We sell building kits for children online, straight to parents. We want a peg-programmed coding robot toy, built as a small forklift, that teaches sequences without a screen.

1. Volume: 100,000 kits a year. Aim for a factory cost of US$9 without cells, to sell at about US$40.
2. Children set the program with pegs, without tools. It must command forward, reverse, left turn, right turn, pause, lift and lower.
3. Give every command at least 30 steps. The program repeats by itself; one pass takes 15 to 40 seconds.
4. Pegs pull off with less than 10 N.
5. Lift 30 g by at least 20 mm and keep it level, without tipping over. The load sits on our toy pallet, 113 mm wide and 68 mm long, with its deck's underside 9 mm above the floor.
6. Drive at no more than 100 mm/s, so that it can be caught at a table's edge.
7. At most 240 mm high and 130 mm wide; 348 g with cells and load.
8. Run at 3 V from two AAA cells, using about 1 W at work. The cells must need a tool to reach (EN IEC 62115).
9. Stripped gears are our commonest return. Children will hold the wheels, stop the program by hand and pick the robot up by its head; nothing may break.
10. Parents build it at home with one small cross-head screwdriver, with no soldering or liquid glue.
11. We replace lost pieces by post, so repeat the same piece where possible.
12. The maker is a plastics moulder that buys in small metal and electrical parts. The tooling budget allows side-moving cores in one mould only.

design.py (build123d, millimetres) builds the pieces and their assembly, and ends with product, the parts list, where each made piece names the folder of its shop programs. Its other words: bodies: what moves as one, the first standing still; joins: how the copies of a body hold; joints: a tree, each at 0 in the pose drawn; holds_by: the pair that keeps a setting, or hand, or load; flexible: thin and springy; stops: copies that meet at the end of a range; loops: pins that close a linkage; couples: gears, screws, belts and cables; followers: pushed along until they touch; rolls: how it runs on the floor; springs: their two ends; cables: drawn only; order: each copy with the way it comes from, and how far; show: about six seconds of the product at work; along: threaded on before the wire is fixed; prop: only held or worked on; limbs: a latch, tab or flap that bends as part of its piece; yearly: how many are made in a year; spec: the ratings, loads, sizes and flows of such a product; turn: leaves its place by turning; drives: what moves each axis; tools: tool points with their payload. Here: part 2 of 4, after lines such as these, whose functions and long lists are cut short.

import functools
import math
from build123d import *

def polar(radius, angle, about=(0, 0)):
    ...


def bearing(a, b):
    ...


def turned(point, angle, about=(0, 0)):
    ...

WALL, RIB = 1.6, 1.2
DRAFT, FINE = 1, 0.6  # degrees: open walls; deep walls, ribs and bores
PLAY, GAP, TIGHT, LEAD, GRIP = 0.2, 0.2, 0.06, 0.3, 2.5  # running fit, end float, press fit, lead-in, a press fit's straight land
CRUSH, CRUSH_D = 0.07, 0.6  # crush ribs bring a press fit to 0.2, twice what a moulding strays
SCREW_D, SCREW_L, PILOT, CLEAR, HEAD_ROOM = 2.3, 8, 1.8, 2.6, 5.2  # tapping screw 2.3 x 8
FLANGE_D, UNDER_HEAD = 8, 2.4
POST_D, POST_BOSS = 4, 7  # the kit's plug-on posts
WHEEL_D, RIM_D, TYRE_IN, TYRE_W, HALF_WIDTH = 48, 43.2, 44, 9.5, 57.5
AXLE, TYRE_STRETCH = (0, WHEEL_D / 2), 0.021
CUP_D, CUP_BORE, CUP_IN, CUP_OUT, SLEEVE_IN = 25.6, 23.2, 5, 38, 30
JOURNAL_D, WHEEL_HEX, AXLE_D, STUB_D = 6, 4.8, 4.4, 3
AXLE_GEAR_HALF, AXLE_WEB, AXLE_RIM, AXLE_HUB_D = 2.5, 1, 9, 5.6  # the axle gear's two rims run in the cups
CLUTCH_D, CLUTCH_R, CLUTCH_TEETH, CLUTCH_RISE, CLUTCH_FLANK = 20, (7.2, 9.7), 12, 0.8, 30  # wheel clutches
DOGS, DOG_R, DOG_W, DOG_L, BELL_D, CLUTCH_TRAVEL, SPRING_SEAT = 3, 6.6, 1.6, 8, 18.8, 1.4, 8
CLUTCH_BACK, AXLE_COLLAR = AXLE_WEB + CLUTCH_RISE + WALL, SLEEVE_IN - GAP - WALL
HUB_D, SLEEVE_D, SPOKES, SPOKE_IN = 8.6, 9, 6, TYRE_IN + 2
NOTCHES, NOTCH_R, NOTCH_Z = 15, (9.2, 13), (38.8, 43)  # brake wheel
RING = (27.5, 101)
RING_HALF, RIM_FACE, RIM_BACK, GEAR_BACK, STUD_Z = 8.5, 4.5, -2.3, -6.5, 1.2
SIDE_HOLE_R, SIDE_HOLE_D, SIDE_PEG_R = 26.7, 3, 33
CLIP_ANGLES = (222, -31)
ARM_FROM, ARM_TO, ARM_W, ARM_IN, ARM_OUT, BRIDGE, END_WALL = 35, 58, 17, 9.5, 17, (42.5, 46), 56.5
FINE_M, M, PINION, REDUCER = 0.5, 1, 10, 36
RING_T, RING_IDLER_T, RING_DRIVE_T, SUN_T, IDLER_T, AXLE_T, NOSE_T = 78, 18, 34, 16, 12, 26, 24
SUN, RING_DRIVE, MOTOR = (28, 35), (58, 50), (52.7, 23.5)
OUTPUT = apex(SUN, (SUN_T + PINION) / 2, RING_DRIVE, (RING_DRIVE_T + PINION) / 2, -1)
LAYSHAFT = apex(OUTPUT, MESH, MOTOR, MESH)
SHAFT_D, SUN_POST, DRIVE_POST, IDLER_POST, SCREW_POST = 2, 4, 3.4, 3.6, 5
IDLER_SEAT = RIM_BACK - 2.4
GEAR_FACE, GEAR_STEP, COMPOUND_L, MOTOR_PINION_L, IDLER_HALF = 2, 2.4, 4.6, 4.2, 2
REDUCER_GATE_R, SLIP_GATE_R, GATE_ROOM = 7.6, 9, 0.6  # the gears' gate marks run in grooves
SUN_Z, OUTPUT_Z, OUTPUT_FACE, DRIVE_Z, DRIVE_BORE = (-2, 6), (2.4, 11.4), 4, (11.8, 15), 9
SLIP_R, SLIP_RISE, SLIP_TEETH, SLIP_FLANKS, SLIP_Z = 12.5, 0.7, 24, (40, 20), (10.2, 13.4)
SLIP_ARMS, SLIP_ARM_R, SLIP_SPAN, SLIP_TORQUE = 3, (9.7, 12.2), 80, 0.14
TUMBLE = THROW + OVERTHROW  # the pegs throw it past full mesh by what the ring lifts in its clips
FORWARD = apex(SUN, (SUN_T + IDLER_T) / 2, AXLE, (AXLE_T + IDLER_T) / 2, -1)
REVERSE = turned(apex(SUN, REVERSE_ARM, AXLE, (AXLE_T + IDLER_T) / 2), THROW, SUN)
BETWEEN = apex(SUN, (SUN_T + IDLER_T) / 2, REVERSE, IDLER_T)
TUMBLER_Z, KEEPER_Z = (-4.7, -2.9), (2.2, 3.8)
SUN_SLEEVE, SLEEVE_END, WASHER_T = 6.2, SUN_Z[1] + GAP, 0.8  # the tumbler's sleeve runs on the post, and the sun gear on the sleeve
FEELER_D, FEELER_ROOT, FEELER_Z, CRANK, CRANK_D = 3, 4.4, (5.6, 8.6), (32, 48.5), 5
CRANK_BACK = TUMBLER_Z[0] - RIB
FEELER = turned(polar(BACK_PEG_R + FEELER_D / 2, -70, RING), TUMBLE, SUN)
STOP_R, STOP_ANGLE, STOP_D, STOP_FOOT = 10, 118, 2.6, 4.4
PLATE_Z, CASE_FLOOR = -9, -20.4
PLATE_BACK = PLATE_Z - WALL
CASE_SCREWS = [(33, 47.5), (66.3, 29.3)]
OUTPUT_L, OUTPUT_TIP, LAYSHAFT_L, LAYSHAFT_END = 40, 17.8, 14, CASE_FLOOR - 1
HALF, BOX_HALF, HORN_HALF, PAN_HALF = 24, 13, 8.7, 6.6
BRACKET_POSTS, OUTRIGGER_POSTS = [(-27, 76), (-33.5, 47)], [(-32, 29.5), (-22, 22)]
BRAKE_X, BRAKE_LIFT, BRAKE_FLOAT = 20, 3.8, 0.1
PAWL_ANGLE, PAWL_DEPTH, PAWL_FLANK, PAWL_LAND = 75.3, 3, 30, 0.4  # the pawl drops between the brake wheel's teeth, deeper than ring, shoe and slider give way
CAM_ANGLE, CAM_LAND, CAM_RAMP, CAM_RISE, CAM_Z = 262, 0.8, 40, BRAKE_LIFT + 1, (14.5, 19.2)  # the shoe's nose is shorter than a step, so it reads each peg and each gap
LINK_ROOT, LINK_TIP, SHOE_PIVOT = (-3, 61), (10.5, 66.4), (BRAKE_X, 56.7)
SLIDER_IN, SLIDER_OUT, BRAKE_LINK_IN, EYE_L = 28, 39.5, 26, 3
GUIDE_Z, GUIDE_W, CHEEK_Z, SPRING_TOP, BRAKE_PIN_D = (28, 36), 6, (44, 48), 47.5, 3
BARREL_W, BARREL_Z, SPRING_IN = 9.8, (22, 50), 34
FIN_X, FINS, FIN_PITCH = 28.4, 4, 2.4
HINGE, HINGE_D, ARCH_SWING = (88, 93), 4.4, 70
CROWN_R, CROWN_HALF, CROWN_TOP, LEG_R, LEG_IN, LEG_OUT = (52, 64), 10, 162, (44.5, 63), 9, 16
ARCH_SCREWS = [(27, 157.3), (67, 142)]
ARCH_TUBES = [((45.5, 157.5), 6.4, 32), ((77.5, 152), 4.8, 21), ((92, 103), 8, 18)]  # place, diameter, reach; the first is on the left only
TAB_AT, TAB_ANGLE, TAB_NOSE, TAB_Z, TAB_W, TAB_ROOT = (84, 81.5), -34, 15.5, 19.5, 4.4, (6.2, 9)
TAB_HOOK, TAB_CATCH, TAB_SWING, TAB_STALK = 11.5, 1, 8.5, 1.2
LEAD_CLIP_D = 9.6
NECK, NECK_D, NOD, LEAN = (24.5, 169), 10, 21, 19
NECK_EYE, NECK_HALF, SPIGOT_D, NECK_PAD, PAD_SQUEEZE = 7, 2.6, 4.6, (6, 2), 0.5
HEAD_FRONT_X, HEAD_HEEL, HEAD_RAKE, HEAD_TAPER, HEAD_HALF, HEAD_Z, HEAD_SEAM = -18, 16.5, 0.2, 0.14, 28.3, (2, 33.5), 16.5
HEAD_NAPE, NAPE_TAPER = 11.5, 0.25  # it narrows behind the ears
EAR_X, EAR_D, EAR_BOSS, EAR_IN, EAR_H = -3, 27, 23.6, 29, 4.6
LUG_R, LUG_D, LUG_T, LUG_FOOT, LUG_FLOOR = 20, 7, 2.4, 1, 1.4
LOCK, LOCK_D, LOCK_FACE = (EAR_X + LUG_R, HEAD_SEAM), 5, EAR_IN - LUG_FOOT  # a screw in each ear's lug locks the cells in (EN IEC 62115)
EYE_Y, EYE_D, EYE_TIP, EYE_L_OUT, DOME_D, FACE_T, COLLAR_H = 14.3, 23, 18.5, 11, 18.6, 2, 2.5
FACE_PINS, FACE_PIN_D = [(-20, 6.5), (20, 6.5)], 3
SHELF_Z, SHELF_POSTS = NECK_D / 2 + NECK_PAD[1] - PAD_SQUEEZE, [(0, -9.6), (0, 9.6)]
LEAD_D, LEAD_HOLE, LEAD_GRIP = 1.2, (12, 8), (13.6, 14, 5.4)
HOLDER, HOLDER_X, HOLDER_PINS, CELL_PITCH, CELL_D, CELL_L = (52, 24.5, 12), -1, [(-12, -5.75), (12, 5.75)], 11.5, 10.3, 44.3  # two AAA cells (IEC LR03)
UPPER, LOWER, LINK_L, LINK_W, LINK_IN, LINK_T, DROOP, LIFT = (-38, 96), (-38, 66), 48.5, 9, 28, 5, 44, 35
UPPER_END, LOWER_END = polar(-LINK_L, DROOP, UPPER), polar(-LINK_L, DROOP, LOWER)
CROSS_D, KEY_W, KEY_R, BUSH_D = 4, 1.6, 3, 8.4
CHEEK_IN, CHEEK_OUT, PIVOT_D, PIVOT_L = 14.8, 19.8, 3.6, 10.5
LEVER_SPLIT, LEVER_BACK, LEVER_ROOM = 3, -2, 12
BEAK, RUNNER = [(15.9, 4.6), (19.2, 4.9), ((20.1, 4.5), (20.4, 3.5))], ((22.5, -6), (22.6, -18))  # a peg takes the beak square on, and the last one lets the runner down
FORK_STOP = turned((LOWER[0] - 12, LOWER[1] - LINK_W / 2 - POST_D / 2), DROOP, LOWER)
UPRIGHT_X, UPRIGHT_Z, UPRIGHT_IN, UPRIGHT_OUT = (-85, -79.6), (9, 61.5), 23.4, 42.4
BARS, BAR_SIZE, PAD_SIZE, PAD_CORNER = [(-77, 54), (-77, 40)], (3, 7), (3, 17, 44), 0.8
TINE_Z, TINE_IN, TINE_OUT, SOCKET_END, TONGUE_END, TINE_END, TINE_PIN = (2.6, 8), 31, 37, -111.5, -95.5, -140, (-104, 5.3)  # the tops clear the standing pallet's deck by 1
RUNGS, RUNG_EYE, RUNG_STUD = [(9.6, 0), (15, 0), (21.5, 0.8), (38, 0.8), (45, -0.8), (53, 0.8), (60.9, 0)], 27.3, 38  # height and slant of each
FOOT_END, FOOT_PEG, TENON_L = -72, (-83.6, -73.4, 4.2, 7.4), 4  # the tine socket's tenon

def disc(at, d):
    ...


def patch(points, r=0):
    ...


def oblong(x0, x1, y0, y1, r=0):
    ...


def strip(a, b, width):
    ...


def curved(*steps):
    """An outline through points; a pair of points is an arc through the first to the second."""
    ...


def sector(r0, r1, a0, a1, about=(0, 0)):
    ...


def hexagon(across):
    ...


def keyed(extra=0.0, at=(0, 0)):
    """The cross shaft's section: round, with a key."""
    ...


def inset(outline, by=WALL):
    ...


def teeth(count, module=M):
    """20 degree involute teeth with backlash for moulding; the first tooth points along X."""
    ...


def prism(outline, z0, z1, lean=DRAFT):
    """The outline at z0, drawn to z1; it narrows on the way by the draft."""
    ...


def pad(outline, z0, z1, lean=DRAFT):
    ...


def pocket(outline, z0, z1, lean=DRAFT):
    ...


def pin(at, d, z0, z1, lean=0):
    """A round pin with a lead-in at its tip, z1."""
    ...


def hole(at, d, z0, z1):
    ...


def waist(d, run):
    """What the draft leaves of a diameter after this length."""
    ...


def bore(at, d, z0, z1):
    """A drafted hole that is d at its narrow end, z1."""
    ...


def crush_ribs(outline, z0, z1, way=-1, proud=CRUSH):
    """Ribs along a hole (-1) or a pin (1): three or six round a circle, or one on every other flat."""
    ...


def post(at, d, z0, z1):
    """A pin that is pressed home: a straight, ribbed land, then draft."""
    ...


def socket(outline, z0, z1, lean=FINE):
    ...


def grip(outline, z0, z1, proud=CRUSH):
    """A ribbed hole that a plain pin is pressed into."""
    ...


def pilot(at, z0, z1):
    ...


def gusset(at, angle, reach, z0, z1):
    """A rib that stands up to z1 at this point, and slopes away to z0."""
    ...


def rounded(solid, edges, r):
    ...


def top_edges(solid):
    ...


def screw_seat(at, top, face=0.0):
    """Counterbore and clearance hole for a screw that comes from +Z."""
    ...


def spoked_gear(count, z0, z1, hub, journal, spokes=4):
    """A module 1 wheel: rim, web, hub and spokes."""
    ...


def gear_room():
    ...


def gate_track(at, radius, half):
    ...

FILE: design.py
def make_gearbox_case():
    back = CASE_FLOOR - WALL
    with BuildPart() as case:
        pad(disc(OUTPUT, 23.2) + disc(LAYSHAFT, 23.2) + disc(MOTOR, 11), PLATE_BACK, back, FINE)
        for at in CASE_SCREWS:
            pad(disc(at, 5.6) + strip(at, min(OUTPUT, LAYSHAFT, key=lambda c: math.dist(c, at)), 2), PLATE_BACK, back, FINE)
        for at, root in ((SUN, OUTPUT), (RING_DRIVE, LAYSHAFT)):  # ears and pins for the chassis side
            pad(strip(at, root, 5.4), back + 2.4, back - GAP)
            pin(at, DRIVE_POST, back - GAP, -HALF)
        pocket(gear_room(), PLATE_BACK, CASE_FLOOR, FINE)
        for at in CASE_SCREWS:
            pilot(at, PLATE_BACK, CASE_FLOOR)
        hole(OUTPUT, 4 + PLAY, CASE_FLOOR, back - GAP)
        hole(LAYSHAFT, SHAFT_D + 0.1, CASE_FLOOR, LAYSHAFT_END - 0.1)
    return case.part


def make_motor_pinion():
    with BuildPart() as gear:
        pad(teeth(PINION, FINE_M), 0, MOTOR_PINION_L, 0)
        grip(disc((0, 0), SHAFT_D - 0.04), 0, MOTOR_PINION_L)
    return gear.part


def make_compound_gear():
    with BuildPart() as gear:
        pad(teeth(REDUCER, FINE_M), 0, -GEAR_FACE, 0)
        pocket(disc((0, 0), 14) - disc((0, 0), 5), 0, -0.6, 0)
        pad(teeth(PINION, FINE_M), -GEAR_FACE, -COMPOUND_L, 0)
        hole((0, 0), SHAFT_D + 0.1, 0, -COMPOUND_L)
    return gear.part


def make_final_gear():
    with BuildPart() as gear:
        pad(teeth(REDUCER, FINE_M), 0, -GEAR_FACE - GAP, 0)
        pocket(disc((0, 0), 14) - disc((0, 0), 5), 0, -0.6, 0)
        pin((0, 0), 4, -GEAR_FACE, -4.1)
        hole((0, 0), SHAFT_D - TIGHT, 0, -4.1)
    return gear.part


def make_output_pinion():
    with BuildPart() as gear:
        pad(teeth(PINION), 0, OUTPUT_FACE, 0)
        hole((0, 0), SHAFT_D - TIGHT, 0, OUTPUT_FACE)
    return gear.part


def slip_tooth(foot, crest, land, angle):
    """The corners of a tooth of the overload clutch: its steep flank drives."""
    steep, shallow = ((crest - foot) / math.tan(math.radians(flank)) for flank in SLIP_FLANKS)
    return [polar(r, angle + math.degrees(along / (SLIP_R + SLIP_RISE))) for r, along in ((foot, -land / 2 - steep), (crest, -land / 2), (crest, land / 2), (foot, land / 2 + shallow))]


def make_ring_drive_gear():
    """The notches inside it drive the pinion's arms."""
    web = SLIP_Z[1] + GAP
    with BuildPart() as gear:
        pad(teeth(RING_DRIVE_T), *DRIVE_Z, 0)
        pad(disc((0, 0), 2 * (SLIP_R + SLIP_RISE + WALL)), DRIVE_Z[0], SLIP_Z[0], 0)
        pocket(patch([p for k in range(SLIP_TEETH) for p in slip_tooth(SLIP_R, SLIP_R + SLIP_RISE, 0.3, 360 * k / SLIP_TEETH)]), SLIP_Z[0], web, FINE)
        pocket(gate_track((0, 0), SLIP_GATE_R, 1.2), web, SLIP_Z[1] + GATE_ROOM, 0)
        hole((0, 0), DRIVE_BORE, web, DRIVE_Z[1])
    return gear.part


def make_ring_drive_pinion():
    """Three springy arms, which click out of the gear's notches when the ring is held."""
    inner, outer = SLIP_ARM_R
    root = Rot(Z=-SLIP_SPAN) * patch([(DRIVE_BORE / 2, -2.6), (outer, -3), (outer, 1.2), (inner - 0.2, 1.2), (inner - 1.4, 0), (DRIVE_BORE / 2, 0.8)]) & disc((0, 0), 2 * outer)
    nose = patch([*slip_tooth(outer - 0.1, SLIP_R + SLIP_RISE - 0.1, 0.4, 0), polar(inner + 0.5, 6), polar(inner + 0.5, -6)])
    with BuildPart() as gear:
        with BuildSketch(Plane.XY.offset(SLIP_Z[0])):
            with PolarLocations(0, SLIP_ARMS):
                add(root + sector(inner, outer, -SLIP_SPAN - 2, 13) + nose)
        extrude(amount=SLIP_Z[1] - SLIP_Z[0])
        pad(disc((0, 0), DRIVE_BORE + 3.8), SLIP_Z[1], RIM_BACK, FINE)
        pocket(disc((0, 0), DRIVE_BORE), SLIP_Z[1], RIM_BACK + WALL, FINE)
        pad(teeth(PINION), RIM_BACK, GEAR_BACK, FINE)
        pad(disc((0, 0), 6), GEAR_BACK, PLATE_Z + GAP)
        pocket(disc((0, 0), DRIVE_POST + PLAY), PLATE_Z, 0, FINE)
    return gear.part


def make_ring_idler():
    face = RIM_BACK - 0.7
    with BuildPart() as gear:
        pad(teeth(RING_IDLER_T), face, GEAR_BACK, 0)
        pad(disc((0, 0), 8.4), GEAR_BACK, PLATE_Z + GAP, 0)
        hole((0, 0), FLANGE_D + 1, face, IDLER_SEAT - GAP)
        hole((0, 0), SCREW_POST + PLAY, face, PLATE_Z)
    return gear.part


def make_sun_gear():
    with BuildPart() as gear:
        pad(teeth(SUN_T), *SUN_Z, 0)
        for face, floor in zip(SUN_Z, (1.2, 2.8)):
            pocket(disc((0, 0), 11) - disc((0, 0), 8.6), face, floor)
        pocket(disc((0, 0), SUN_SLEEVE + PLAY), *SUN_Z, FINE)
    return gear.part


def make_tumbler_gear():
    with BuildPart() as gear:
        pad(teeth(IDLER_T), -IDLER_HALF, IDLER_HALF, 0)
        hole((0, 0), IDLER_POST + PLAY, -IDLER_HALF, IDLER_HALF)
    return gear.part


def make_tumbler():
    """Its lever is stiff enough to keep the reverse idler in mesh while a clutch slips."""
    edge, along = STOP_ANGLE - 18, bearing(CRANK, FEELER)
    lever = patch([SUN, polar(5, -10, SUN), polar(CRANK_D / 2, -10, CRANK), polar(CRANK_D / 2, 180, CRANK), polar(STOP_R + 3, edge, SUN)]) + disc(SUN, 10) + disc(CRANK, CRANK_D)
    root, tip = (lambda a, at=at, d=d: polar(d / 2, along + a, at) for at, d in ((CRANK, FEELER_ROOT), (FEELER, FEELER_D)))
    with BuildPart() as rocker:
        web = patch([SUN, FORWARD, polar(12, 212, SUN), REVERSE, BETWEEN]) + lever + sector(3, STOP_R + 3, edge, STOP_ANGLE + 58, SUN)
        pad(web + [disc(at, 6.6) for at in (FORWARD, REVERSE, BETWEEN)], *TUMBLER_Z, 0)
        pad(lever - disc(SUN, 7.6), TUMBLER_Z[0], CRANK_BACK, 0)
        for at in (FORWARD, REVERSE, BETWEEN):
            pad(disc(at, 5.6), TUMBLER_Z[1], -IDLER_HALF - GAP, 0)
            pad(disc(at, IDLER_POST + 0.05), -IDLER_HALF - GAP, KEEPER_Z[0], FINE)
            pin(at, IDLER_POST - 1, KEEPER_Z[0], KEEPER_Z[1] + LEAD)
        pad(disc(CRANK, CRANK_D), TUMBLER_Z[0], FEELER_Z[1], FINE)  # the lever crosses under the task pegs
        pocket(disc(CRANK, 2.4), CRANK_BACK, FEELER_Z[0] - 1, FINE)
        pad(curved(root(-90), tip(-90), (tip(0), tip(90)), root(90)), *FEELER_Z, 0)
        pad(disc(SUN, SUN_SLEEVE + 1.8), TUMBLER_Z[1], SUN_Z[0] - GAP, 0)
        pin(SUN, SUN_SLEEVE, SUN_Z[0] - GAP, SLEEVE_END, FINE)
        pocket(disc(SUN, SUN_POST + 0.15), TUMBLER_Z[0], SLEEVE_END, FINE)
        with BuildSketch(Plane.XY.offset(TUMBLER_Z[0])):  # the stop pin's slot
            SlotArc(Edge.make_three_point_arc(*(polar(STOP_R, STOP_ANGLE + a, SUN) for a in (0.4, TUMBLE / 2, TUMBLE - 0.4))), STOP_D + PLAY)
        extrude(amount=TUMBLER_Z[1] - TUMBLER_Z[0], dir=(0, 0, 1), mode=Mode.SUBTRACT)
    return rocker.part


def make_tumbler_keeper():
    knee = polar(12.5, 212, SUN)
    with BuildPart() as keeper:
        pad(strip(FORWARD, knee, 3.4) + strip(knee, REVERSE, 3.2) + strip(REVERSE, BETWEEN, 3.4) + [disc(at, 6.4) for at in (FORWARD, REVERSE, BETWEEN)], IDLER_HALF + GATE_ROOM, KEEPER_Z[1], 0)
        for at in (FORWARD, REVERSE, BETWEEN):
            pad(disc(at, 5), *KEEPER_Z, 0)  # thrust face
            grip(disc(at, IDLER_POST - 1 - TIGHT), *KEEPER_Z)
    return keeper.part


def make_nose_gear():
    """Idles in this build: the kit's other tools take their power from it through the window."""
    with BuildPart() as gear:
        spoked_gear(NOSE_T, -IDLER_HALF, IDLER_HALF, 8, SCREW_POST + PLAY)
    return gear.part


# Axle, clutches and wheels
def face_teeth(z, way, turn=0.0):
    """A crown of ramps that stands on z; halfway up, their flanks point at the axis."""
    run = CLUTCH_RISE / 2 / math.tan(math.radians(CLUTCH_FLANK))
    def section(r):
        half = r * math.tan(math.pi / 2 / CLUTCH_TEETH) - 0.04
        return Wire.make_polygon([(r, -half - run, z), (r, half + run, z), (r, half - run, z + way * CLUTCH_RISE), (r, run - half, z + way * CLUTCH_RISE)])
    with PolarLocations(0, CLUTCH_TEETH, turn):
        add(Solid.make_loft([section(r) for r in CLUTCH_R], ruled=True))


def dogs(reach, extra=0.0):
    return Sketch([Rot(Z=360 * k / DOGS) * oblong(DOG_R - extra, reach, -(DOG_W + extra) / 2, (DOG_W + extra) / 2) for k in range(DOGS)])


def make_axle_gear():
    """It runs in the chassis by its rims; its hub carries the clutch discs and the inner ends of the half axles."""
    with BuildPart() as gear:
        for way in (1, -1):
            pad(teeth(AXLE_T), 0, way * AXLE_GEAR_HALF, FINE)
            pin((0, 0), CUP_BORE - 0.15, way * AXLE_GEAR_HALF, way * AXLE_RIM, FINE)
            bore((0, 0), CLUTCH_D + 2 * GAP, way * AXLE_RIM, way * AXLE_WEB)
            pin((0, 0), AXLE_HUB_D, way * AXLE_WEB, way * AXLE_RIM, FINE)
            face_teeth(way * AXLE_WEB, way)
        for way in (1, -1):
            pocket(disc((0, 0), STUB_D + PLAY), way * AXLE_RIM, 0, FINE)
    return gear.part


def make_clutch_disc():
    """It slides on its dogs, which lie as far out as its teeth and so don't bind."""
    face = AXLE_WEB + CLUTCH_RISE
    with BuildPart() as plate:
        pad(disc((0, 0), CLUTCH_D), face, CLUTCH_BACK, 0)
        face_teeth(face, -1, 180 / CLUTCH_TEETH)
        pin((0, 0), SPRING_SEAT, CLUTCH_BACK, CLUTCH_BACK + 4, DRAFT)
        pad(dogs(CLUTCH_D / 2 - 0.2), CLUTCH_BACK, CLUTCH_BACK + DOG_L, FINE)
        pocket(disc((0, 0), AXLE_HUB_D + PLAY), face, CLUTCH_BACK + 4, FINE)
    return plate.part


def make_half_axle():
    """Its bell holds the spring, and takes the clutch disc's dogs in three slots."""
    end, mouth = TYRE_IN + 8, CLUTCH_BACK + CLUTCH_TRAVEL
    with BuildPart() as axle:
        pad(disc((0, 0), BELL_D), AXLE_COLLAR + WALL, mouth, FINE)
        bore((0, 0), BELL_D - 3.4, mouth, AXLE_COLLAR)
        pocket(dogs(BELL_D, 0.3), mouth, CLUTCH_BACK + DOG_L + CLUTCH_TRAVEL + GAP, FINE)
        pocket(dogs(BELL_D, 1.1), mouth, mouth + 0.6, 35)
        pin((0, 0), SPRING_SEAT, AXLE_COLLAR, AXLE_COLLAR - WALL)
        pad(disc((0, 0), AXLE_D), AXLE_COLLAR, AXLE_RIM + GAP, FINE)
        pin((0, 0), STUB_D, AXLE_RIM + GAP, 0.3, FINE)
        pad(disc((0, 0), JOURNAL_D), AXLE_COLLAR + WALL, TYRE_IN, FINE)
        pad(hexagon(WHEEL_HEX), TYRE_IN, TYRE_IN + GRIP, 0)
        pad(hexagon(WHEEL_HEX), TYRE_IN + GRIP, end - 0.5, FINE)
        pad(hexagon(waist(WHEEL_HEX, end - 0.5 - TYRE_IN - GRIP)), end - 0.5, end, 30)
        pocket(disc((0, 0), 2.7), end, AXLE_COLLAR, FINE)
    return axle.part


def spokes(reach):
    return Sketch([Rot(Z=360 * (k + 0.5) / SPOKES) * oblong(3, reach, -RIB / 2, RIB / 2) for k in range(SPOKES)])


def make_wheel_disc():
    rim, face = RIM_D / 2, TYRE_IN + TYRE_W
    with BuildPart() as wheel:
        section = curved((rim - 1.35, TYRE_IN), (rim - 0.15, TYRE_IN), (rim, face - 0.6 - GRIP), (rim, face - 0.6), (rim + 0.8, face - 0.6), (rim + 1, face + 0.3), (20, face + 1.4), (19.8, face + 0.9), (19.3, face + 0.9), (19.1, face + 1.6),
                         ((10, HALF_WIDTH - 0.65), (1, HALF_WIDTH)), (0, HALF_WIDTH), (0, HALF_WIDTH - WALL), (1, HALF_WIDTH - WALL), ((10, HALF_WIDTH - 2.3), (rim - 1.55, face - 0.6)))
        revolve(Plane.XZ * section, Axis.Z)
        pad(disc((0, 0), HUB_D + 0.3), HALF_WIDTH - 1.2, SPOKE_IN, FINE)
        pin((0, 0), HUB_D, SPOKE_IN, TYRE_IN)
        pad(spokes(rim - 1), face + 0.4, SPOKE_IN, FINE)
        pad(spokes(18), face + 0.4, face + 1.2, 0)
        pad(spokes(13), face + 1.2, face + 2.5, 0)
        grip(hexagon(WHEEL_HEX - TIGHT), TYRE_IN, HALF_WIDTH - 2.5)
        mark = Location((14.5, 0, HALF_WIDTH - 1.35), (0, 11, 0)) * prism(strip((-1.5, 0), (7, 0), 8), 0.8, -0.6, 45)
        add(mark & prism(disc((0, 0), 39.1), face, 60, 0), mode=Mode.SUBTRACT)  # a recess that shows the wheel turning
    return wheel.part


def make_tyre():
    """Drawn before it is stretched over the rim."""
    with BuildPart() as tyre:
        r, face = WHEEL_D / 2, TYRE_IN + TYRE_W
        seat = RIM_D / 2 * (1 - TYRE_STRETCH)
        section = curved((seat - 0.15, TYRE_IN), (r - 0.5, TYRE_IN), ((r, TYRE_IN + TYRE_W / 2), (r - 0.5, face)), (RIM_D / 2 + 1, face), (RIM_D / 2 + 0.8, face - 0.6), (seat, face - 0.6), (seat, face - 0.6 - GRIP))
        revolve(Plane.XZ * section, Axis.Z)
    return tyre.part


def make_brake_wheel():
    """Pressed on the wheel's hub and keyed by its spokes. Its teeth are pointed, so that the pawl finds a gap, and their flanks push it out again."""
    half, end = math.degrees(PAWL_LAND / 2 / NOTCH_R[1]), SPOKE_IN + GRIP
    tooth = [(NOTCH_R[0], -9.5), (NOTCH_R[1], -half), (NOTCH_R[1], half), (NOTCH_R[0], 9.5)]
    with BuildPart() as wheel:
        pad(patch([polar(r, a + 360 * k / NOTCHES) for k in range(NOTCHES) for r, a in tooth]), NOTCH_Z[1], NOTCH_Z[0], FINE)
        pad(disc((0, 0), 13), NOTCH_Z[1], end)
        pocket(disc((0, 0), 2 * (NOTCH_R[0] - WALL)), NOTCH_Z[0], NOTCH_Z[1] - WALL)
        pocket(disc((0, 0), SLEEVE_D + 1), NOTCH_Z[0], TYRE_IN)
        bore((0, 0), HUB_D + 0.3, end, SPOKE_IN)
        grip(disc((0, 0), HUB_D - TIGHT), TYRE_IN, SPOKE_IN)
        pocket(spokes(NOTCH_R[0]), end, SPOKE_IN, 0)
    return wheel.part


# Brakes
def make_brake_slider_left():
    half, fins_end = BARREL_W / 2, FIN_X + (FINS - 1) * FIN_PITCH + RIB
    tip, neck = NOTCH_R[1] - PAWL_DEPTH, NOTCH_R[1] + 1.2
    wide = PAWL_LAND / 2 + (neck - tip) * math.tan(math.radians(PAWL_FLANK))
    pawl = Location(AXLE, PAWL_ANGLE) * patch([(tip, -PAWL_LAND / 2), (neck, -wide), (neck + 2.4, -wide), (neck + 2.4, wide), (neck, wide), (tip, PAWL_LAND / 2)])
    barrel = prism(oblong(BRAKE_X - half, BRAKE_X + half, *BARREL_Z), SLIDER_IN, SLIDER_OUT, FINE)
    with BuildPart() as slider:
        add(rounded(barrel, top_edges(barrel).filter_by(Axis.Y), 3.6))
        pad(oblong(BRAKE_X - half + 0.2, BRAKE_X + half - 0.2, BARREL_Z[0] + 0.2, 42.6), SLIDER_IN + 6, SLIDER_OUT, FINE)  # land for the screw's flange
        pad(oblong(BRAKE_X + 3, FIN_X + 0.5, 30, CHEEK_Z[0] - BRAKE_LIFT - 0.6), SLIDER_IN, SLIDER_IN + 2, 0)
        for y0, y1, out in ((26, 50.5, 37), (49.5, 64, 42)):  # ribbed finger pad
            block = prism(oblong(FIN_X, fins_end, y0, y1), SLIDER_IN, out, FINE)
            add(rounded(block, top_edges(block).filter_by(Axis.X), 2))
        pocket(oblong(FIN_X + 1.4, fins_end - 1.4, 27.6, 48), SLIDER_IN, 32)
        pocket(oblong(FIN_X - 1, fins_end + 1, 52.8, 60.6), SLIDER_IN, 36)
        for k in range(FINS - 1):
            for y0, y1, out in ((24, 49.6, 37), (48, 66, 42)):
                pocket(oblong(FIN_X + k * FIN_PITCH + 1.3, FIN_X + (k + 1) * FIN_PITCH, y0, y1), out, out - 3.4, FINE)
        pad(disc(SHOE_PIVOT, 7) + oblong(BRAKE_X - 2.5, BRAKE_X + 2.5, 49, SHOE_PIVOT[1]) + oblong(BRAKE_X, FIN_X, 55.2, 58.2), SLIDER_IN, SLIDER_IN + EYE_L, 0)
        pad(oblong(BRAKE_X + 4.2, FIN_X + 3, 55.2, 58.2), SLIDER_IN + EYE_L, 36.5, FINE)  # the eye's arm runs into the pad's notch
        pad(pawl + strip(polar(neck + 1.1, PAWL_ANGLE - 3, AXLE), (BRAKE_X - 0.5, 41), 2.4), CUP_OUT + 0.4, NOTCH_Z[1], FINE)
        slot = (GUIDE_W + 2 * PLAY) / 2
        pocket(oblong(BRAKE_X - slot, BRAKE_X + slot, GUIDE_Z[0] - BRAKE_LIFT - 0.02, GUIDE_Z[1] + 0.8), SLIDER_IN, SLIDER_OUT, FINE)
        pocket(oblong(BRAKE_X - 2.5, BRAKE_X + 2.5, GUIDE_Z[1], SPRING_TOP + 0.1), SLIDER_IN, SPRING_IN + 2.6, FINE)
        hole(SHOE_PIVOT, BRAKE_PIN_D + PLAY, SLIDER_IN, SLIDER_IN + EYE_L)
    return slider.part


def make_brake_slider_right():
    return mirror(make_brake_slider_left(), Plane.XY)


def make_brake_shoe_left():
    top, run = RING[1] - SIDE_PEG_R, CAM_LAND / 2 + CAM_RISE / math.tan(math.radians(CAM_RAMP))
    nose = Location(polar(SIDE_PEG_R - 0.06, CAM_ANGLE, RING), CAM_ANGLE) * patch([(0, -CAM_LAND / 2), (0, CAM_LAND / 2), (CAM_RISE, 1.2), (CAM_RISE, -run)])
    with BuildPart() as shoe:
        pad(patch([(12, top), (28, top), (23.5, 61), (23, 56), (17, 56), (15, 62.5), (10, 63.6)]) + disc(SHOE_PIVOT, 7.6) + disc(LINK_TIP, 6), HALF + 0.3, BRAKE_LINK_IN - BRAKE_FLOAT, 0)
        pad(patch([(12.5, top), (28, top), (27, top - WALL), (12.5, top - WALL)]), HALF + 0.3, CAM_Z[1], FINE)  # ledge beside the pegs
        pad(nose, HALF + 0.3, CAM_Z[0], FINE)
        pocket(patch([(14.6, top - 1.2), (25.8, top - 1.2), (22.6, 61.4), (16.8, 61.4)], 0.4), BRAKE_LINK_IN - BRAKE_FLOAT, BRAKE_LINK_IN - 0.5, 20)
        pad(disc(LINK_TIP, 5.6), HALF + 0.3, HALF - 2)
        pad(disc(SHOE_PIVOT, 7), BRAKE_LINK_IN - BRAKE_FLOAT, SLIDER_IN - BRAKE_FLOAT)
        grip(disc(LINK_TIP, BRAKE_PIN_D - TIGHT), BRAKE_LINK_IN - BRAKE_FLOAT, HALF - 2)
        grip(disc(SHOE_PIVOT, BRAKE_PIN_D - TIGHT), SLIDER_IN - BRAKE_FLOAT, HALF + 0.3)
    return shoe.part


def make_brake_shoe_right():
    return mirror(make_brake_shoe_left(), Plane.XY)


def make_brake_link():
    far = (math.dist(LINK_ROOT, LINK_TIP), 0)
    shank = prism(oblong(0, far[0], -1.7, 1.7), 0, EYE_L - 0.4, 0)
    with BuildPart() as link:
        add(rounded(shank, top_edges(shank).filter_by(Axis.X), 1.5))
        for at in ((0, 0), far):
            pad(disc(at, 5.8), 0, EYE_L, 0)
            hole(at, BRAKE_PIN_D + PLAY, 0, EYE_L)
    return link.part


def make_brake_pin():
    with BuildPart() as peg:
        pad(disc((0, 0), 5.4), 0, 3, 10)
        pin((0, 0), BRAKE_PIN_D, 0, -EYE_L - 2 * BRAKE_FLOAT - 3.4)
        hole((0, 0), 1.8, 3, 1)
    return peg.part


# Arch
def arch_half(tubes):
    on = lambda r, a: polar(r, a, RING)
    foot = lambda along: turned((RING[0] + along, RING[1] + ARM_W / 2 + 0.05), CLIP_ANGLES[1], RING)
    crown = curved((23.5, 153), (17, 159), (21, CROWN_TOP), (46.8, CROWN_TOP), (on(CROWN_R[1], 56), on(CROWN_R[1], 36.5)), on(CROWN_R[0], 36.5), (on(CROWN_R[0], 70), (23.5, 153)))
    leg = curved(on(CROWN_R[0] - 0.6, 49), on(CROWN_R[0] - 0.6, 38), on(LEG_R[0], 34), (on(LEG_R[0], 8), foot(43.6)), foot(52), (80, 88), HINGE, on(LEG_R[1], -2), (on(LEG_R[1], 22), on(LEG_R[1], 46)), on(59, 51))
    panel = curved((78.4, 97), (84, 94.4), on(61.6, 0), (on(62.4, 20), on(62.4, 39)), on(58, 39.5), on(58.6, 30.5), on(52, 26.5), (on(51.4, 11), (78, 99)))
    eye = patch([(74.4, 116), (81.4, 116), (83.2, 113), (92, 112.5), (92, 121.5), (74, 122)]) + disc((92, 117), 9.4)
    shell = prism(crown, 0, CROWN_HALF, FINE)
    with BuildPart() as arch:
        add(shell.solid().chamfer(0.8, None, top_edges(shell)))
        pad(leg, LEG_IN, LEG_OUT)
        pad(panel, LEG_OUT, LEG_OUT + 3, 12)
        pad((inset(leg, GAP) - inset(leg, RIB + GAP)) & sector(LEG_R[0] - 1, 53.4, -4, 40.5, RING), LEG_OUT, LEG_OUT + 1.2, 3)  # rim
        pad(patch([(73.4, 132), (70.7, 125.7), (75.6, 123.6), (79, 129.5)]), LEG_OUT, LEG_OUT + 1.5, 12)  # step in the panel's notch
        pad(sector(58.8, 63.5, 51.5, 66, RING), LEG_IN, LEG_OUT + 1.5)  # shoulder, and the ribs that run down from it
        for r, end in ((59.2, 47), (61.4, 38)):
            pad(sector(r, r + RIB, end, 52, RING), LEG_IN, LEG_OUT + 1, FINE)
        pad(patch([(19.6, 159.2), (22, 161), (32.6, 161), (33.4, 154), (24.4, 154.2)]), CROWN_HALF, CROWN_HALF + 2, 30)  # facet round the neck's screw
        pad(strip(on(63.6, 43), ARCH_TUBES[1][0], 2.4), 0, LEG_IN - 0.5)  # fin of the outer tube
        pad(oblong(66.5, 80, 116, 122), LEG_OUT - 1, LEG_OUT + 2, 0)  # strap and eye for the throwing arm
        pad(eye, LEG_IN, LEG_OUT + 6)
        hub = prism(disc(HINGE, 12), LEG_IN, 26)
        add(hub.solid().chamfer(0.6, None, top_edges(hub)))
        heel = Location(HINGE, ARCH_SWING - 59.6) * (strip((0, 0), (9, 0), 3) + patch([(0, 0), (9.6, 1.2), (3, 5)]))
        pad(heel, LEG_IN, BOX_HALF - 0.2, FINE)  # it meets the switch box when the arch is open
        for at, d, out in tubes:
            pad(disc(at, d + 0.3), 0 if d < 5 else LEG_IN, out, FINE)
        for at, d, _ in tubes[:-2]:  # the long tube's cone
            pad(disc(at, d + 2.2), LEG_IN, 2 * LEG_IN, 6)
            pocket(disc(at, d - 1.8), CROWN_HALF - WALL, CROWN_HALF + 2.6)
        for at, out in zip(ARCH_SCREWS, (16, 19)):
            pad(disc(at, 8), LEG_IN, out, FINE)
        pad(disc((78.5, 112.5), 4.7), LEG_OUT, LEG_OUT + 5.5, FINE)
        pocket(inset(crown), 0, CROWN_HALF - WALL)
        pocket(inset(leg) - disc(HINGE, 9) - disc(ARCH_TUBES[2][0], 7) - disc(ARCH_SCREWS[1], 9.5), 0, LEG_OUT - WALL, FINE)
        pocket(sector(53.6, 59.4, -2, 25.5, RING), LEG_OUT - WALL, LEG_OUT + 1.4, 0)
        pocket(oblong(76.2, 85.4, 117.6, 120.2), LEG_OUT - WALL, LEG_OUT + 4.4)
        pocket(sector(60.3, 62, 53.5, 64, RING), CROWN_HALF - WALL, LEG_OUT, FINE)
        pocket(strip(on(60.5, 21.5), on(60.5, 25), 0.9), LEG_OUT + 3, LEG_OUT + 2.2)
        for angle in (104, 122, 140):  # vents beside the hub
            pocket(Location(HINGE, angle) * oblong(6.4, 8.2, -0.5, 0.5), LEG_OUT + 3, LEG_OUT + 2.2)
        pocket(disc((92, 117), 5.6), LEG_OUT + 6, LEG_IN)
        for at, d, out in tubes:
            pocket(disc(at, d - 2.2), out, max(CROWN_HALF + 1, out - 18), FINE)
        pocket(disc(ARCH_TUBES[1][0], 2.4), 0, LEG_IN)
        pocket(strip(polar(3, 40, (78.5, 112.5)), polar(3, 220, (78.5, 112.5)), 1), LEG_OUT + 5.5, LEG_OUT + 4, 0)
        pocket(disc(HINGE, HINGE_D + PLAY), LEG_IN, 24, FINE)
        pocket(disc(HINGE, 8) - strip(polar(5, 25, HINGE), polar(5, 205, HINGE), 1.4), 26, 25.4, 0)
        pocket(Location(TAB_AT, TAB_ANGLE) * oblong(-TAB_HOOK - 2.4, 0.5 - TAB_HOOK, -TAB_W / 2, TAB_W / 2), LEG_OUT, LEG_OUT - WALL, 0)  # the tab hooks in here
        pad(disc(ARCH_SCREWS[0], 8), CROWN_HALF - WALL, NECK_HALF, FINE)
        pad(disc(ARCH_SCREWS[1], 7.8), LEG_IN + 1, 0, FINE)
        pocket(Location(NECK, bearing(NECK, ARCH_SCREWS[0])) * oblong(5, 11, -NECK_HALF, NECK_HALF) + disc(ARCH_SCREWS[0], NECK_EYE + 0.4), 0, NECK_HALF, 0)
    return arch.part


def make_arch_left():
    with BuildPart() as arch:
        add(arch_half(ARCH_TUBES))
        screw_seat(ARCH_SCREWS[0], 16, NECK_HALF)
        screw_seat(ARCH_SCREWS[1], 19)
    return arch.part


def make_arch_right():
    with BuildPart() as arch:
        add(mirror(arch_half(ARCH_TUBES[1:]), Plane.XY, mode=Mode.PRIVATE))
        pin(ARCH_SCREWS[0], SPIGOT_D + 0.05, -NECK_HALF, NECK_HALF - 0.1, FINE)  # carries the neck
        for at, out, face in zip(ARCH_SCREWS, (16, 19), (NECK_HALF, 0)):
            pilot(at, face, face - 7)
            pocket(disc(at, HEAD_ROOM), -out, face - 7 - WALL, FINE)
    return arch.part


def make_release_tab():
    """X along the tab, Y out of the robot. Squeezing the grip rocks it on its stalk and lifts the hook."""
    half = TAB_W / 2
    outline = oblong(-TAB_NOSE, 8, TAB_Z - 1.2, TAB_Z + 1.2) + oblong(-TAB_STALK / 2, TAB_STALK / 2, TAB_ROOT[1], TAB_Z) + oblong(-TAB_STALK / 2, 1.5 * TAB_STALK, *TAB_ROOT)
    barbs = [disc((TAB_STALK / 2 + way * (TAB_STALK + CRUSH - CRUSH_D / 2), sum(TAB_ROOT) / 2), CRUSH_D) for way in (1, -1)]
    hook = Pos(-TAB_HOOK, LEG_OUT - TAB_CATCH) * patch([(0, 0), (0, 4), (-2.6, 4), (-2.6, 1.4), (-0.8, 0)])  # the closing arch rides under its ramp
    with BuildPart() as tab:
        for way in (1, -1):
            pad(outline + barbs, 0, way * half, 0)
            pad(hook, 0, way * (half - 0.8), 0)
            for x in (-TAB_NOSE, 0, 7.5):
                barrel = prism(disc((x, TAB_Z), 4.4), 0, 4, FINE)
                barrel = rounded(barrel, top_edges(barrel), 0.8)
                add(barrel if way > 0 else barrel.mirror(Plane.XY))
    return tab.part


def make_lead_clip():
    """Plugs into a tube of the arch, and keeps the lead under its brim."""
    brim, plug = prism(disc((0, 0), LEAD_CLIP_D), 0, WALL), ARCH_TUBES[1][1] - 2.2 + TIGHT / 2
    with BuildPart() as clip:
        add(rounded(brim, top_edges(brim), 0.6))
        post((0, 0), plug, 0, -4)
    return clip.part


def make_neck():
    """The ball at the origin, the stalk along X."""
    eye = (math.dist(NECK, ARCH_SCREWS[0]), 0)
    with BuildPart() as neck:
        Sphere(NECK_D / 2)
        with Locations((eye[0] / 2, 0)):
            Cylinder(NECK_HALF - 0.1, eye[0], rotation=(0, 90, 0))
        for way in (1, -1):
            pad(disc(eye, NECK_EYE), 0, way * NECK_HALF, 0)
            pocket(disc((0, 0), 4.4), way * NECK_D / 2, way * 0.7)
        bore(eye, SPIGOT_D + PLAY, -NECK_HALF, NECK_HALF)
    return neck.part


# Head
def head_rear(z):
    return HEAD_HEEL + HEAD_RAKE * (z - HEAD_Z[0])


def head_block(z0, z1, wall=0.0, rear=0.0):
    """The head between two heights: widest at the seam, with its back raked."""
    def plan(z):
        rise = z - HEAD_SEAM
        half = HEAD_HALF - wall - (HEAD_TAPER * rise if rise > 0 else -0.015 * rise)
        back = head_rear(z) - rear
        side = [(HEAD_FRONT_X + wall + 0.015 * abs(rise), half), (HEAD_NAPE, half), (back, half - NAPE_TAPER * (back - HEAD_NAPE))]
        return [(x, -y, z) for x, y in side] + [(x, y, z) for x, y in side[::-1]]
    low, high = plan(z0), plan(z1)
    facets = [low[::-1], high] + [[low[k - 1], low[k], high[k], high[k - 1]] for k in range(len(low))]
    return Solid(Shell([Face(Wire.make_polygon(facet)) for facet in facets]))

def ear_boss(wall, way):
    """Half of the round boss that the ears lock over: above (1) or below (-1) the seam."""
    reach = EAR_IN + EAR_H - 1.8 - wall
    with BuildPart() as boss:
        with Locations((EAR_X, 0, HEAD_SEAM)):
            Cylinder(EAR_BOSS / 2 - wall, 2 * reach, rotation=(90, 0, 0))
        add(prism(oblong(-30, 30, -reach, reach), HEAD_SEAM, HEAD_SEAM + way * 15, FINE), mode=Mode.INTERSECT)
    return boss.part


def lock_rod(d, inner, outer):
    """Two rods on the axis of the ears' screws, one at each side."""
    return [Solid.make_cylinder(d / 2, outer - inner, Plane((LOCK[0], way * inner, LOCK[1]), x_dir=(1, 0, 0), z_dir=(0, way, 0))) for way in (1, -1)]


def make_head_cover():
    """Its half bosses lie in the ears, which hold it down."""
    with BuildPart() as cover:
        for wall, mode in ((0, Mode.ADD), (WALL, Mode.SUBTRACT)):
            top = HEAD_Z[1] - wall
            crown = Plane.XZ * prism(curved((-20, 0), (28, 0), (28, top + 2.4), ((4, top + 2.4), (-20, top - 0.5))), -40, 40, 0)
            shape = (crown & head_block(HEAD_SEAM, HEAD_SEAM + 23, wall, -wall)).solid()
            add(shape.fillet(3.4 - wall, [e for e in shape.edges() if e.center().Z > top - 3 and abs(e.center().Y) > 10]), mode=mode)
            add(ear_boss(wall, 1), mode=mode)
        add([hood & prism(oblong(0, 30, -30, 30), HEAD_SEAM, HEAD_SEAM + 9, FINE) for hood in lock_rod(LUG_D + 0.6, HEAD_HALF - 3, LOCK_FACE - 0.1)])  # hoods over the screws' bosses
        add(lock_rod(LOCK_D + PLAY, 20, EAR_IN), mode=Mode.SUBTRACT)
        for y in (-12, 12):  # ribs keep the cells down
            pad(oblong(HOLDER_X - 4, HOLDER_X + 6, y - 0.65, y + 0.65), HEAD_Z[1] + 1.2, SHELF_Z + WALL + HOLDER[2] + 0.2, FINE)
    return cover.part


def head_tray():
    floor = HEAD_Z[0] + WALL
    with BuildPart() as base:
        for wall, mode in ((0, Mode.ADD), (WALL, Mode.SUBTRACT)):
            tray = head_block(HEAD_Z[0] + wall, HEAD_SEAM, wall, wall)
            add(tray.fillet(3.4 - wall, [e for e in tray.edges() if e.center().Z < floor + 1 and abs(e.center().Y) > 10]), mode=mode)
            add(ear_boss(wall, -1), mode=mode)
        back = (head_block(HEAD_SEAM, HEAD_Z[1] + 0.6, WALL + GAP) - head_block(HEAD_SEAM, HEAD_Z[1] + 2, 0, WALL)).solid()  # it stands up inside the cover
        add(back.fillet(2.4, top_edges(back).sort_by(SortBy.LENGTH)[:2]))
        add(lock_rod(LOCK_D, LOCK_FACE - SCREW_L, LOCK_FACE))
        for way in (1, -1):  # the screws' bosses are filled down to the floor
            under = oblong(LOCK[0] - LOCK_D / 2 - 0.2, LOCK[0] + LOCK_D, *sorted((way * (LOCK_FACE - SCREW_L - 0.2), way * LOCK_FACE)))
            add(prism(under, floor - 0.2, HEAD_SEAM, FINE) & head_block(floor - 0.2, HEAD_SEAM, 1, 1))
        pad(disc((0, 0), NECK_D + 3.6), HEAD_Z[0], -2, 3)  # socket of the neck
        Sphere(NECK_D / 2, mode=Mode.SUBTRACT)
        bore((0, 0), NECK_D + 0.1, floor, -0.1)
        for at in SHELF_POSTS:
            pad(disc(at, POST_D + 0.4), floor, SHELF_Z, 0)
            pin(at, 3, SHELF_Z, SHELF_Z + WALL)
        pocket(Pos(*LEAD_HOLE) * oblong(-2.4, 2.4, -3.2, 3.2, 0.5), floor, HEAD_Z[0], 0)  # the plug passes here
        x, y, low = LEAD_GRIP
        pad(oblong(x - 2.2, x + 2.8, y - RIB / 2, y + RIB / 2), floor, low + 3.2)  # a slit rib takes the pull off the lead
        pocket(oblong(x - LEAD_D / 2, x + LEAD_D / 2, y - 2, y + 2), low + 3.2, low)
    return base.part


def lock_pilot(way, outside=1):
    floor = LOCK_FACE + LUG_FLOOR - SCREW_L - 0.6
    narrow, long = waist(PILOT + 0.05, LOCK_FACE - floor), LOCK_FACE - floor + outside
    return Solid.make_cone(narrow / 2, narrow - waist(narrow, long) / 2, long, Plane((LOCK[0], way * floor, LOCK[1]), x_dir=(1, 0, 0), z_dir=(0, way, 0)))


def make_head_base():
    with BuildPart() as base:
        add(head_tray())
        for y, z in FACE_PINS:
            with Locations((HEAD_FRONT_X + 1, y, z)):
                Cylinder((FACE_PIN_D - TIGHT) / 2, 4, rotation=(0, 90, 0), mode=Mode.SUBTRACT)
        for way in (1, -1):
            add(lock_pilot(way), mode=Mode.SUBTRACT)
    return base.part


def make_head_shelf():
    """Carries the cell holder, and presses the pad on the neck's ball."""
    with BuildPart() as shelf:
        pad(oblong(HOLDER_X - 12, HOLDER_X + 12, -23, 23, 2), SHELF_Z, SHELF_Z + WALL, 0)
        pad(disc((0, 0), NECK_PAD[0] + 2.6), SHELF_Z, 4.2, 0)
        hole((0, 0), NECK_PAD[0] + PLAY, SHELF_Z, 3)
        for at in SHELF_POSTS:
            grip(disc(at, 3 - TIGHT), SHELF_Z, SHELF_Z + WALL)
        for along, across in HOLDER_PINS:
            pin((HOLDER_X - across, along), 3.2 + TIGHT, SHELF_Z + WALL, SHELF_Z + WALL + 1.5)
            crush_ribs(disc((HOLDER_X - across, along), 3.2 + TIGHT), SHELF_Z + WALL, SHELF_Z + WALL + 1.1, 1)
    return shelf.part


def make_neck_pad():
    """Squeezed by the ball, it keeps the head where it is set."""
    with BuildPart() as rubber:
        pad(disc((0, 0), NECK_PAD[0]), 0, NECK_PAD[1], 0)
    return rubber.part


def make_face_plate():
    """X to the robot's left, Y up, Z forward."""
    brow = HEAD_HALF - HEAD_TAPER * (HEAD_Z[1] - HEAD_SEAM)
    outline = patch([(-HEAD_HALF, HEAD_Z[0]), (HEAD_HALF, HEAD_Z[0]), (HEAD_HALF, HEAD_SEAM), (brow, HEAD_Z[1]), (-brow, HEAD_Z[1]), (-HEAD_HALF, HEAD_SEAM)], 3.4)
    plate, seat = prism(outline, 0, FACE_T, 0), FACE_T + COLLAR_H
    with BuildPart() as face:
        add(plate.solid().chamfer(1, None, top_edges(plate)))
        for x in (-EYE_Y, EYE_Y):
            section = curved((0, seat + 7.4), ((5, seat + 6.1), (DOME_D / 2 - 0.8, seat + 2.2)), (DOME_D / 2, seat + 2), (DOME_D / 2, seat), (EYE_D / 2, seat), (EYE_D / 2 + 1, FACE_T), (0, FACE_T))
            room = curved((0, seat + 5.8), ((4.4, seat + 4.6), (DOME_D / 2 - 1.9, seat + 0.8)), (DOME_D / 2 - 1.6, seat - 1.6), (DOME_D / 2 - 1.2, 0), (0, 0))
            with Locations((x, HEAD_SEAM)):
                add(Solid.revolve((Plane.XZ * section).face(), 360, Axis.Z))
                add(Solid.revolve((Plane.XZ * room).face(), 360, Axis.Z), mode=Mode.SUBTRACT)
        for at in FACE_PINS:
            pin(at, FACE_PIN_D, 0, -2.6)
            crush_ribs(disc(at, FACE_PIN_D), 0, -2.2, 1)
    return face.part


def make_eye_barrel():
    with BuildPart() as eye:
        with BuildSketch(Plane.XZ):
            Polygon(((DOME_D - TIGHT) / 2, 0), (EYE_D / 2 - 0.2, 0), (EYE_D / 2 - 0.5, 4), (EYE_TIP / 2, EYE_L_OUT), (EYE_TIP / 2 - 1.3, EYE_L_OUT), (EYE_TIP / 2 - 0.6, 3.2), ((DOME_D - TIGHT) / 2, 2.4), align=None)
        revolve(axis=Axis.Z)
        crush_ribs(disc((0, 0), DOME_D - TIGHT), 0, 2, proud=2 * CRUSH)
        flute = patch([(EYE_D / 2 - 1, 0), (EYE_D / 2 + 0.7, 0), (EYE_D / 2 + 0.4, 4), (EYE_TIP / 2 + 1.4, EYE_L_OUT - 2.4), (EYE_TIP / 2, EYE_L_OUT - 2.2)])
        with PolarLocations(0, 12):
            add((Plane.XZ * prism(flute, -1, 1, 0)) & prism(oblong(8, 14, -0.8, 0.8), 0, EYE_L_OUT))
    return eye.part


def make_ear_left():
    lug, seat = (LUG_R, 0), LUG_FLOOR - LUG_FOOT
    cup = prism(disc((0, 0), EAR_D), 0, EAR_H)
    with BuildPart() as ear:
        add(cup.solid().chamfer(1.2, None, top_edges(cup)))
        pad(patch([polar(12, 75), (10, 13), (16, 8), polar(12, 5)], 1), 0, EAR_H - 1.5)
        pad(strip((12, 0), lug, LUG_D), 0, LUG_T, 0)
        pad(disc(lug, LOCK_D + 0.6), 0, -LUG_FOOT, 0)
        hole((0, 0), EAR_BOSS + PLAY, 0, EAR_H - 1.7)
        pocket(disc((0, 0), EAR_BOSS + PLAY + 2 * LEAD), 0, LEAD + 0.1, 45)
        hole((0, 0), 7, EAR_H - 1.7, EAR_H - 1.4)  # room for the head's gate marks
        hole((0, 0), 20, EAR_H, EAR_H - 0.4)
        hole(lug, 4.8, LUG_T, seat)
        hole(lug, CLEAR, seat, -LUG_FOOT)
        pocket(patch([(9.8, 11), (13.6, 8), (10.8, 8.4)]), EAR_H - 1.5, EAR_H - 2, 0)  # arrow
    return ear.part


def make_ear_right():
    return mirror(make_ear_left(), Plane.XY)


# Forklift
def make_nose_bracket_left():
    face = LINK_IN - GAP
    plate = patch([(-37.5, 42), (-30, 42), (-30, 81), (-45, 81), (-48, 77), (-48, 52)])
    cheek = patch([(-44, 81.2), (-33, 81.2), (UPPER[0] + 6, UPPER[1]), (UPPER[0] - 6, UPPER[1])]) + disc(UPPER, 12.2)
    with BuildPart() as bracket:
        pad(plate + disc(BRACKET_POSTS[0], POST_BOSS + 0.6), HALF, face - 0.6)
        pocket(inset(plate) - [disc(at, 7.4) for at in (*BRACKET_POSTS, LOWER)], HALF, HALF + 1.6, 0)
        for x in (-45.6, -42.8):  # ribs behind the front edge
            pad(oblong(x - RIB / 2, x + RIB / 2, 69, 78), HALF + 1.6, HALF - 2)
        pad(cheek, CHEEK_IN, CHEEK_OUT)
        extrude(Pos(Z=CHEEK_IN) * oblong(-43.8, -33.2, 80, 82), face - 0.6 - CHEEK_IN, (0, -0.03, 1))  # the step leans for its draft
        pocket(oblong(-42.2, -34.8, 83, 89), CHEEK_IN, CHEEK_OUT - WALL)
        block = prism(oblong(-37, -30.2, 42.2, 52, 1.5), HALF + 2, 31)
        add(block.solid().chamfer(1, None, top_edges(block)))
        pad(disc(LOWER, 7), HALF + 1, face)
        pad(disc(LOWER, 7), HALF, face - 5.4)
        pin(FORK_STOP, POST_D + 0.05, HALF + 2, LINK_IN + 3.5, FINE)  # the lower link rests on it
        pocket(disc(UPPER, BUSH_D + PLAY), CHEEK_OUT, CHEEK_IN, FINE)
        grip(disc(LOWER, PIVOT_D - TIGHT), face, face - GRIP)
        bore(LOWER, PIVOT_D + 0.04, face - 5.4, face - GRIP)
        for at in BRACKET_POSTS:
            socket(disc(at, POST_D - TIGHT), HALF, HALF + 5.4)
    return bracket.part


def make_nose_bracket_right():
    return mirror(make_nose_bracket_left(), Plane.XY)


def make_task_lever():
    hub, end = oblong(-6, 4.4, -6.5, 4.4, 2), CHEEK_IN - GAP
    prong = patch([(-5.8, 3), (-7, 5.5), (-2.4, 21), (6.5, 22), (1.5, 10), (3, 3)], 0.6)
    tail = curved((1, 2), (2, 9), (12, 11.3), (15.6, 6.4), *BEAK, RUNNER, (20, -18.5), (3, -4))
    bays = [[(4, 8), (7.6, 8.8), (8.6, 4.2), (5.8, 4.2), (5.8, 5.6)], [(8.9, 9.1), (11.4, 9.7), (14.2, 5.9), (14.5, 3.2), (10.1, 3.2)],
            [(5.8, 2), (18.8, 2), (20.4, -3.6), (5.8, -2.4)], [(6.4, -3.7), (20.7, -4.9), (21.4, -11), (21.2, -16.8), (20.4, -16.4)]]
    with BuildPart() as lever:
        for z in (end, -end):
            pad(hub, LEVER_SPLIT, z, FINE)
        pad(prong, LEVER_SPLIT, 9)
        pad(tail, LEVER_SPLIT, LEVER_BACK)
        pocket(patch([(-1.5, 19.8), (4.5, 20.5), (0.6, 11.6)]), 9, LEVER_SPLIT + WALL)
        pocket(patch([(-5.6, 5.8), (-2.5, 16.2), (-0.7, 9), (-0.2, 5.8)]), 9, LEVER_SPLIT + WALL)
        hole((0.7, 8), 1, 9, 8)
        for bay in bays:
            pocket(patch(bay), LEVER_SPLIT, LEVER_BACK + WALL)
        for z, floor in ((end, 4), (-end, LEVER_BACK)):
            pocket(inset(hub, 1.3), z, floor, FINE)
        pocket(Rot(Z=DROOP) * keyed(0.1), 4, LEVER_BACK, 0)
    return lever.part


def make_cross_shaft():
    """Moulded lying down: the key lies along -X and the shaft along Y."""
    with BuildPart() as shaft:
        extrude(Plane.XZ * keyed(), LINK_IN + LINK_T - 0.5, both=True)
    return shaft.part


def make_shaft_bush():
    with BuildPart() as bush:
        pin((0, 0), BUSH_D, CHEEK_OUT + GAP, CHEEK_IN, FINE)
        pad(disc((0, 0), BUSH_D + 2), CHEEK_OUT + GAP, CHEEK_OUT + 1.8, 0)
        pad(disc((0, 0), BUSH_D), CHEEK_OUT + 1.8, LINK_IN)
        pad(Rot(Z=-DROOP) * oblong(-5, 0, 3.4, 4.9), CHEEK_OUT + GAP, LINK_IN - 1)
        pocket(keyed(0.38), LINK_IN, CHEEK_IN, FINE)
    return bush.part


def link_beam(extra, keep):
    """A channel from the origin along -X, recessed on both faces round its eyes and ribs."""
    beam = strip((-LINK_L, 0), (0, 0), LINK_W)
    pad(beam + extra, 0, LINK_T)
    bays = oblong(-LINK_L, 0, RIB - LINK_W / 2, LINK_W / 2 - RIB) - keep
    pocket(bays, LINK_T, 3.1, 0)
    pocket(bays, 0, 1.7, 0)


def make_upper_link_left():
    web, eyes = patch([(2, 0), (5.4, -2.6), (-3.4, -10.7), (-13.3, -9.4), (-23.3, -3.9)]), [(0, 0), (-13.5, 0), (-37, 0), (-LINK_L, 0)]
    notches = [oblong(x - 0.6, x + 0.6, -6.4, -3) for x in (-LINK_L - 1, -LINK_L + 1.4, -LINK_L + 3.8)]
    with BuildPart() as link:
        link_beam([web, *notches], [*(disc(at, d) for at, d in zip(eyes, (7.6, 5.8, 6.4, 8))), oblong(-4.6, 0, -2, 2), oblong(0, 6, -5, 0), Location(eyes[2], -DROOP) * oblong(0, 4.2, -1.8, 1.8)])
        hole((3.3, -2.5), 1.2, LINK_T, LINK_T - 2)
        pocket(patch([(0.4, -5), (-3.8, -9.4), (-13, -8.2), (-18.6, -5)]), LINK_T, WALL, 2)
        pocket(keyed(-TIGHT), 0, LINK_T, 0)
        crush_ribs(disc((0, 0), CROSS_D - TIGHT), 0, LINK_T)
        bore(eyes[1], 3.4, LINK_T, 0)
        for at, d in ((eyes[2], 3.6), (eyes[3], POST_D + PLAY)):
            pocket(disc(at, d) + Location(at, -DROOP) * oblong(0, 3, -0.6, 0.6), 0, LINK_T, FINE)
    return link.part


def make_upper_link_right():
    return mirror(make_upper_link_left(), Plane.XY)


def make_lower_link_left():
    studs, lug = [(-9, -1.4), (-34.5, -1.4)], oblong(-4.6, -0.6, 3, 6.8)
    ribs = [strip((-13, -4), (-27, 4), RIB), strip((-27.5, 4), (-39, 4), 1)]
    with BuildPart() as link:
        link_beam([lug, patch([(-25, 4), (-38, 10.5), (-42, 4)])], [disc((0, 0), 7.6), disc((-LINK_L, 0), 7.6), ribs[0], *(disc(at, 4.4) for at in studs)])
        pocket(patch([(-29.5, 4.9), (-37.5, 8.9), (-40, 4.9)]), LINK_T, WALL, 2)
        pocket(oblong(-3.4, -1.8, 4.2, 5.7), LINK_T, 2, 0)
        for at in studs:
            pad(disc(at, 3.6), LINK_T, LINK_T + 2.5)
            gusset((at[0], at[1] + 1.2), 90, 4.2, 3.1, LINK_T + 2.2)
            bore(at, 1.4, LINK_T + 2.5, LINK_T - 1)
        bore((0, 0), PIVOT_D + 0.15, LINK_T, 0)
        hole((0, 0), 6.5, LINK_T, LINK_T - 1)
        pocket(disc((-LINK_L, 0), POST_D + PLAY), 0, LINK_T, FINE)
    return link.part


def make_lower_link_right():
    return mirror(make_lower_link_left(), Plane.XY)


def make_pivot_pin():
    with BuildPart() as peg:
        pad(disc((0, 0), 5.4), 0, 2, 14)
        pin((0, 0), PIVOT_D, 0, 1 - PIVOT_L)
        pocket(oblong(-3, 3, -0.55, 0.55), 2, 0.9, 0)
    return peg.part


def bar_section(at=(0, 0), extra=0.0):
    return Pos(*at) * oblong(-(BAR_SIZE[0] + extra) / 2, (BAR_SIZE[0] + extra) / 2, -(BAR_SIZE[1] - 2 + extra) / 2, (BAR_SIZE[1] - 2 + extra) / 2)


def make_upright_left():
    (x0, x1), (y0, y1), face = UPRIGHT_X, UPRIGHT_Z, LINK_IN - GAP
    cheek = patch([(x0 + 1, 24), (-77, 26), (-68, 30), (-68, 67), (-78, 67), (-80.5, y1 - 0.5), (x0 + 1, y1 - 0.5)], 0.8)
    front, back, eye, stud = x0 + 1.35, x1 - 1.35, ((x0 + x1) / 2, RUNG_EYE), ((x0 + x1) / 2, RUNG_STUD)
    bays = Sketch([patch([(front, low - a + 0.7), (back, low + a + 0.7), (back, high + b - 0.7), (front, high - b - 0.7)]) for (low, a), (high, b) in zip(RUNGS, RUNGS[1:])]) - disc(eye, 5.4)
    with BuildPart() as upright:
        pad(oblong(x0, x1, y0, y1, 0.8), UPRIGHT_IN, UPRIGHT_OUT, FINE)
        pad(cheek, UPRIGHT_IN, face)
        pocket(inset(cheek, 1.3) - oblong(-90, x1 - 0.4, 0, 70) - [disc(at, 6) for at in (UPPER_END, LOWER_END)] - [bar_section(at, 2.6) for at in BARS], UPRIGHT_IN, face - WALL, 0)
        pocket(bays + disc(eye, 2.8), UPRIGHT_OUT, UPRIGHT_IN + 3, FINE)
        pocket(bays + oblong(front, back, 23.2, 51.4) - disc(stud, 4.6), UPRIGHT_IN, UPRIGHT_IN + 1.4)
        pin(stud, 3.6, UPRIGHT_IN, UPRIGHT_IN - 2.4, DRAFT)
        bore(stud, 1.4, UPRIGHT_IN - 2.4, UPRIGHT_IN + 1)
        pad(oblong(x0 + 0.1, FOOT_END, TINE_Z[0], y0 + 0.4, 0.5), TINE_OUT, UPRIGHT_OUT)  # foot
        pad(patch([(x1 - 0.6, y0), (FOOT_END - 1.5, y0), (x1 - 0.6, y0 + 7)]), TINE_OUT + 0.5, TINE_OUT + 2.5, 0)
        socket(inset(oblong(*FOOT_PEG), TIGHT / 2), TINE_OUT, TINE_OUT + TENON_L + GAP)
        for at in (UPPER_END, LOWER_END):
            pin(at, POST_D, face, LINK_IN + LINK_T - 0.5, FINE)
            bore(at, 2.4, UPRIGHT_IN, face - WALL)
        for at in BARS:
            grip(bar_section(at, -TIGHT), UPRIGHT_IN, UPRIGHT_IN + GRIP)
    return upright.part


def make_upright_right():
    return mirror(make_upright_left(), Plane.XY)


def make_cross_bar():
    with BuildPart() as bar:
        pad(oblong(-UPRIGHT_IN, UPRIGHT_IN, -BAR_SIZE[1] / 2, BAR_SIZE[1] / 2) + oblong(0.1 - UPRIGHT_IN - GRIP, UPRIGHT_IN + GRIP - 0.1, 1 - BAR_SIZE[1] / 2, BAR_SIZE[1] / 2 - 1), -BAR_SIZE[0] / 2, BAR_SIZE[0] / 2, 0)
        pocket(oblong(1.5 - UPRIGHT_IN, UPRIGHT_IN - 1.5, -2.1, 2.1), BAR_SIZE[0] / 2, 0, 0)
    return bar.part


def make_sponge_pad():
    with BuildPart() as sponge:
        pad(oblong(0, PAD_SIZE[1], 0, PAD_SIZE[2], PAD_CORNER), 0, PAD_SIZE[0], 0)
    return sponge.part
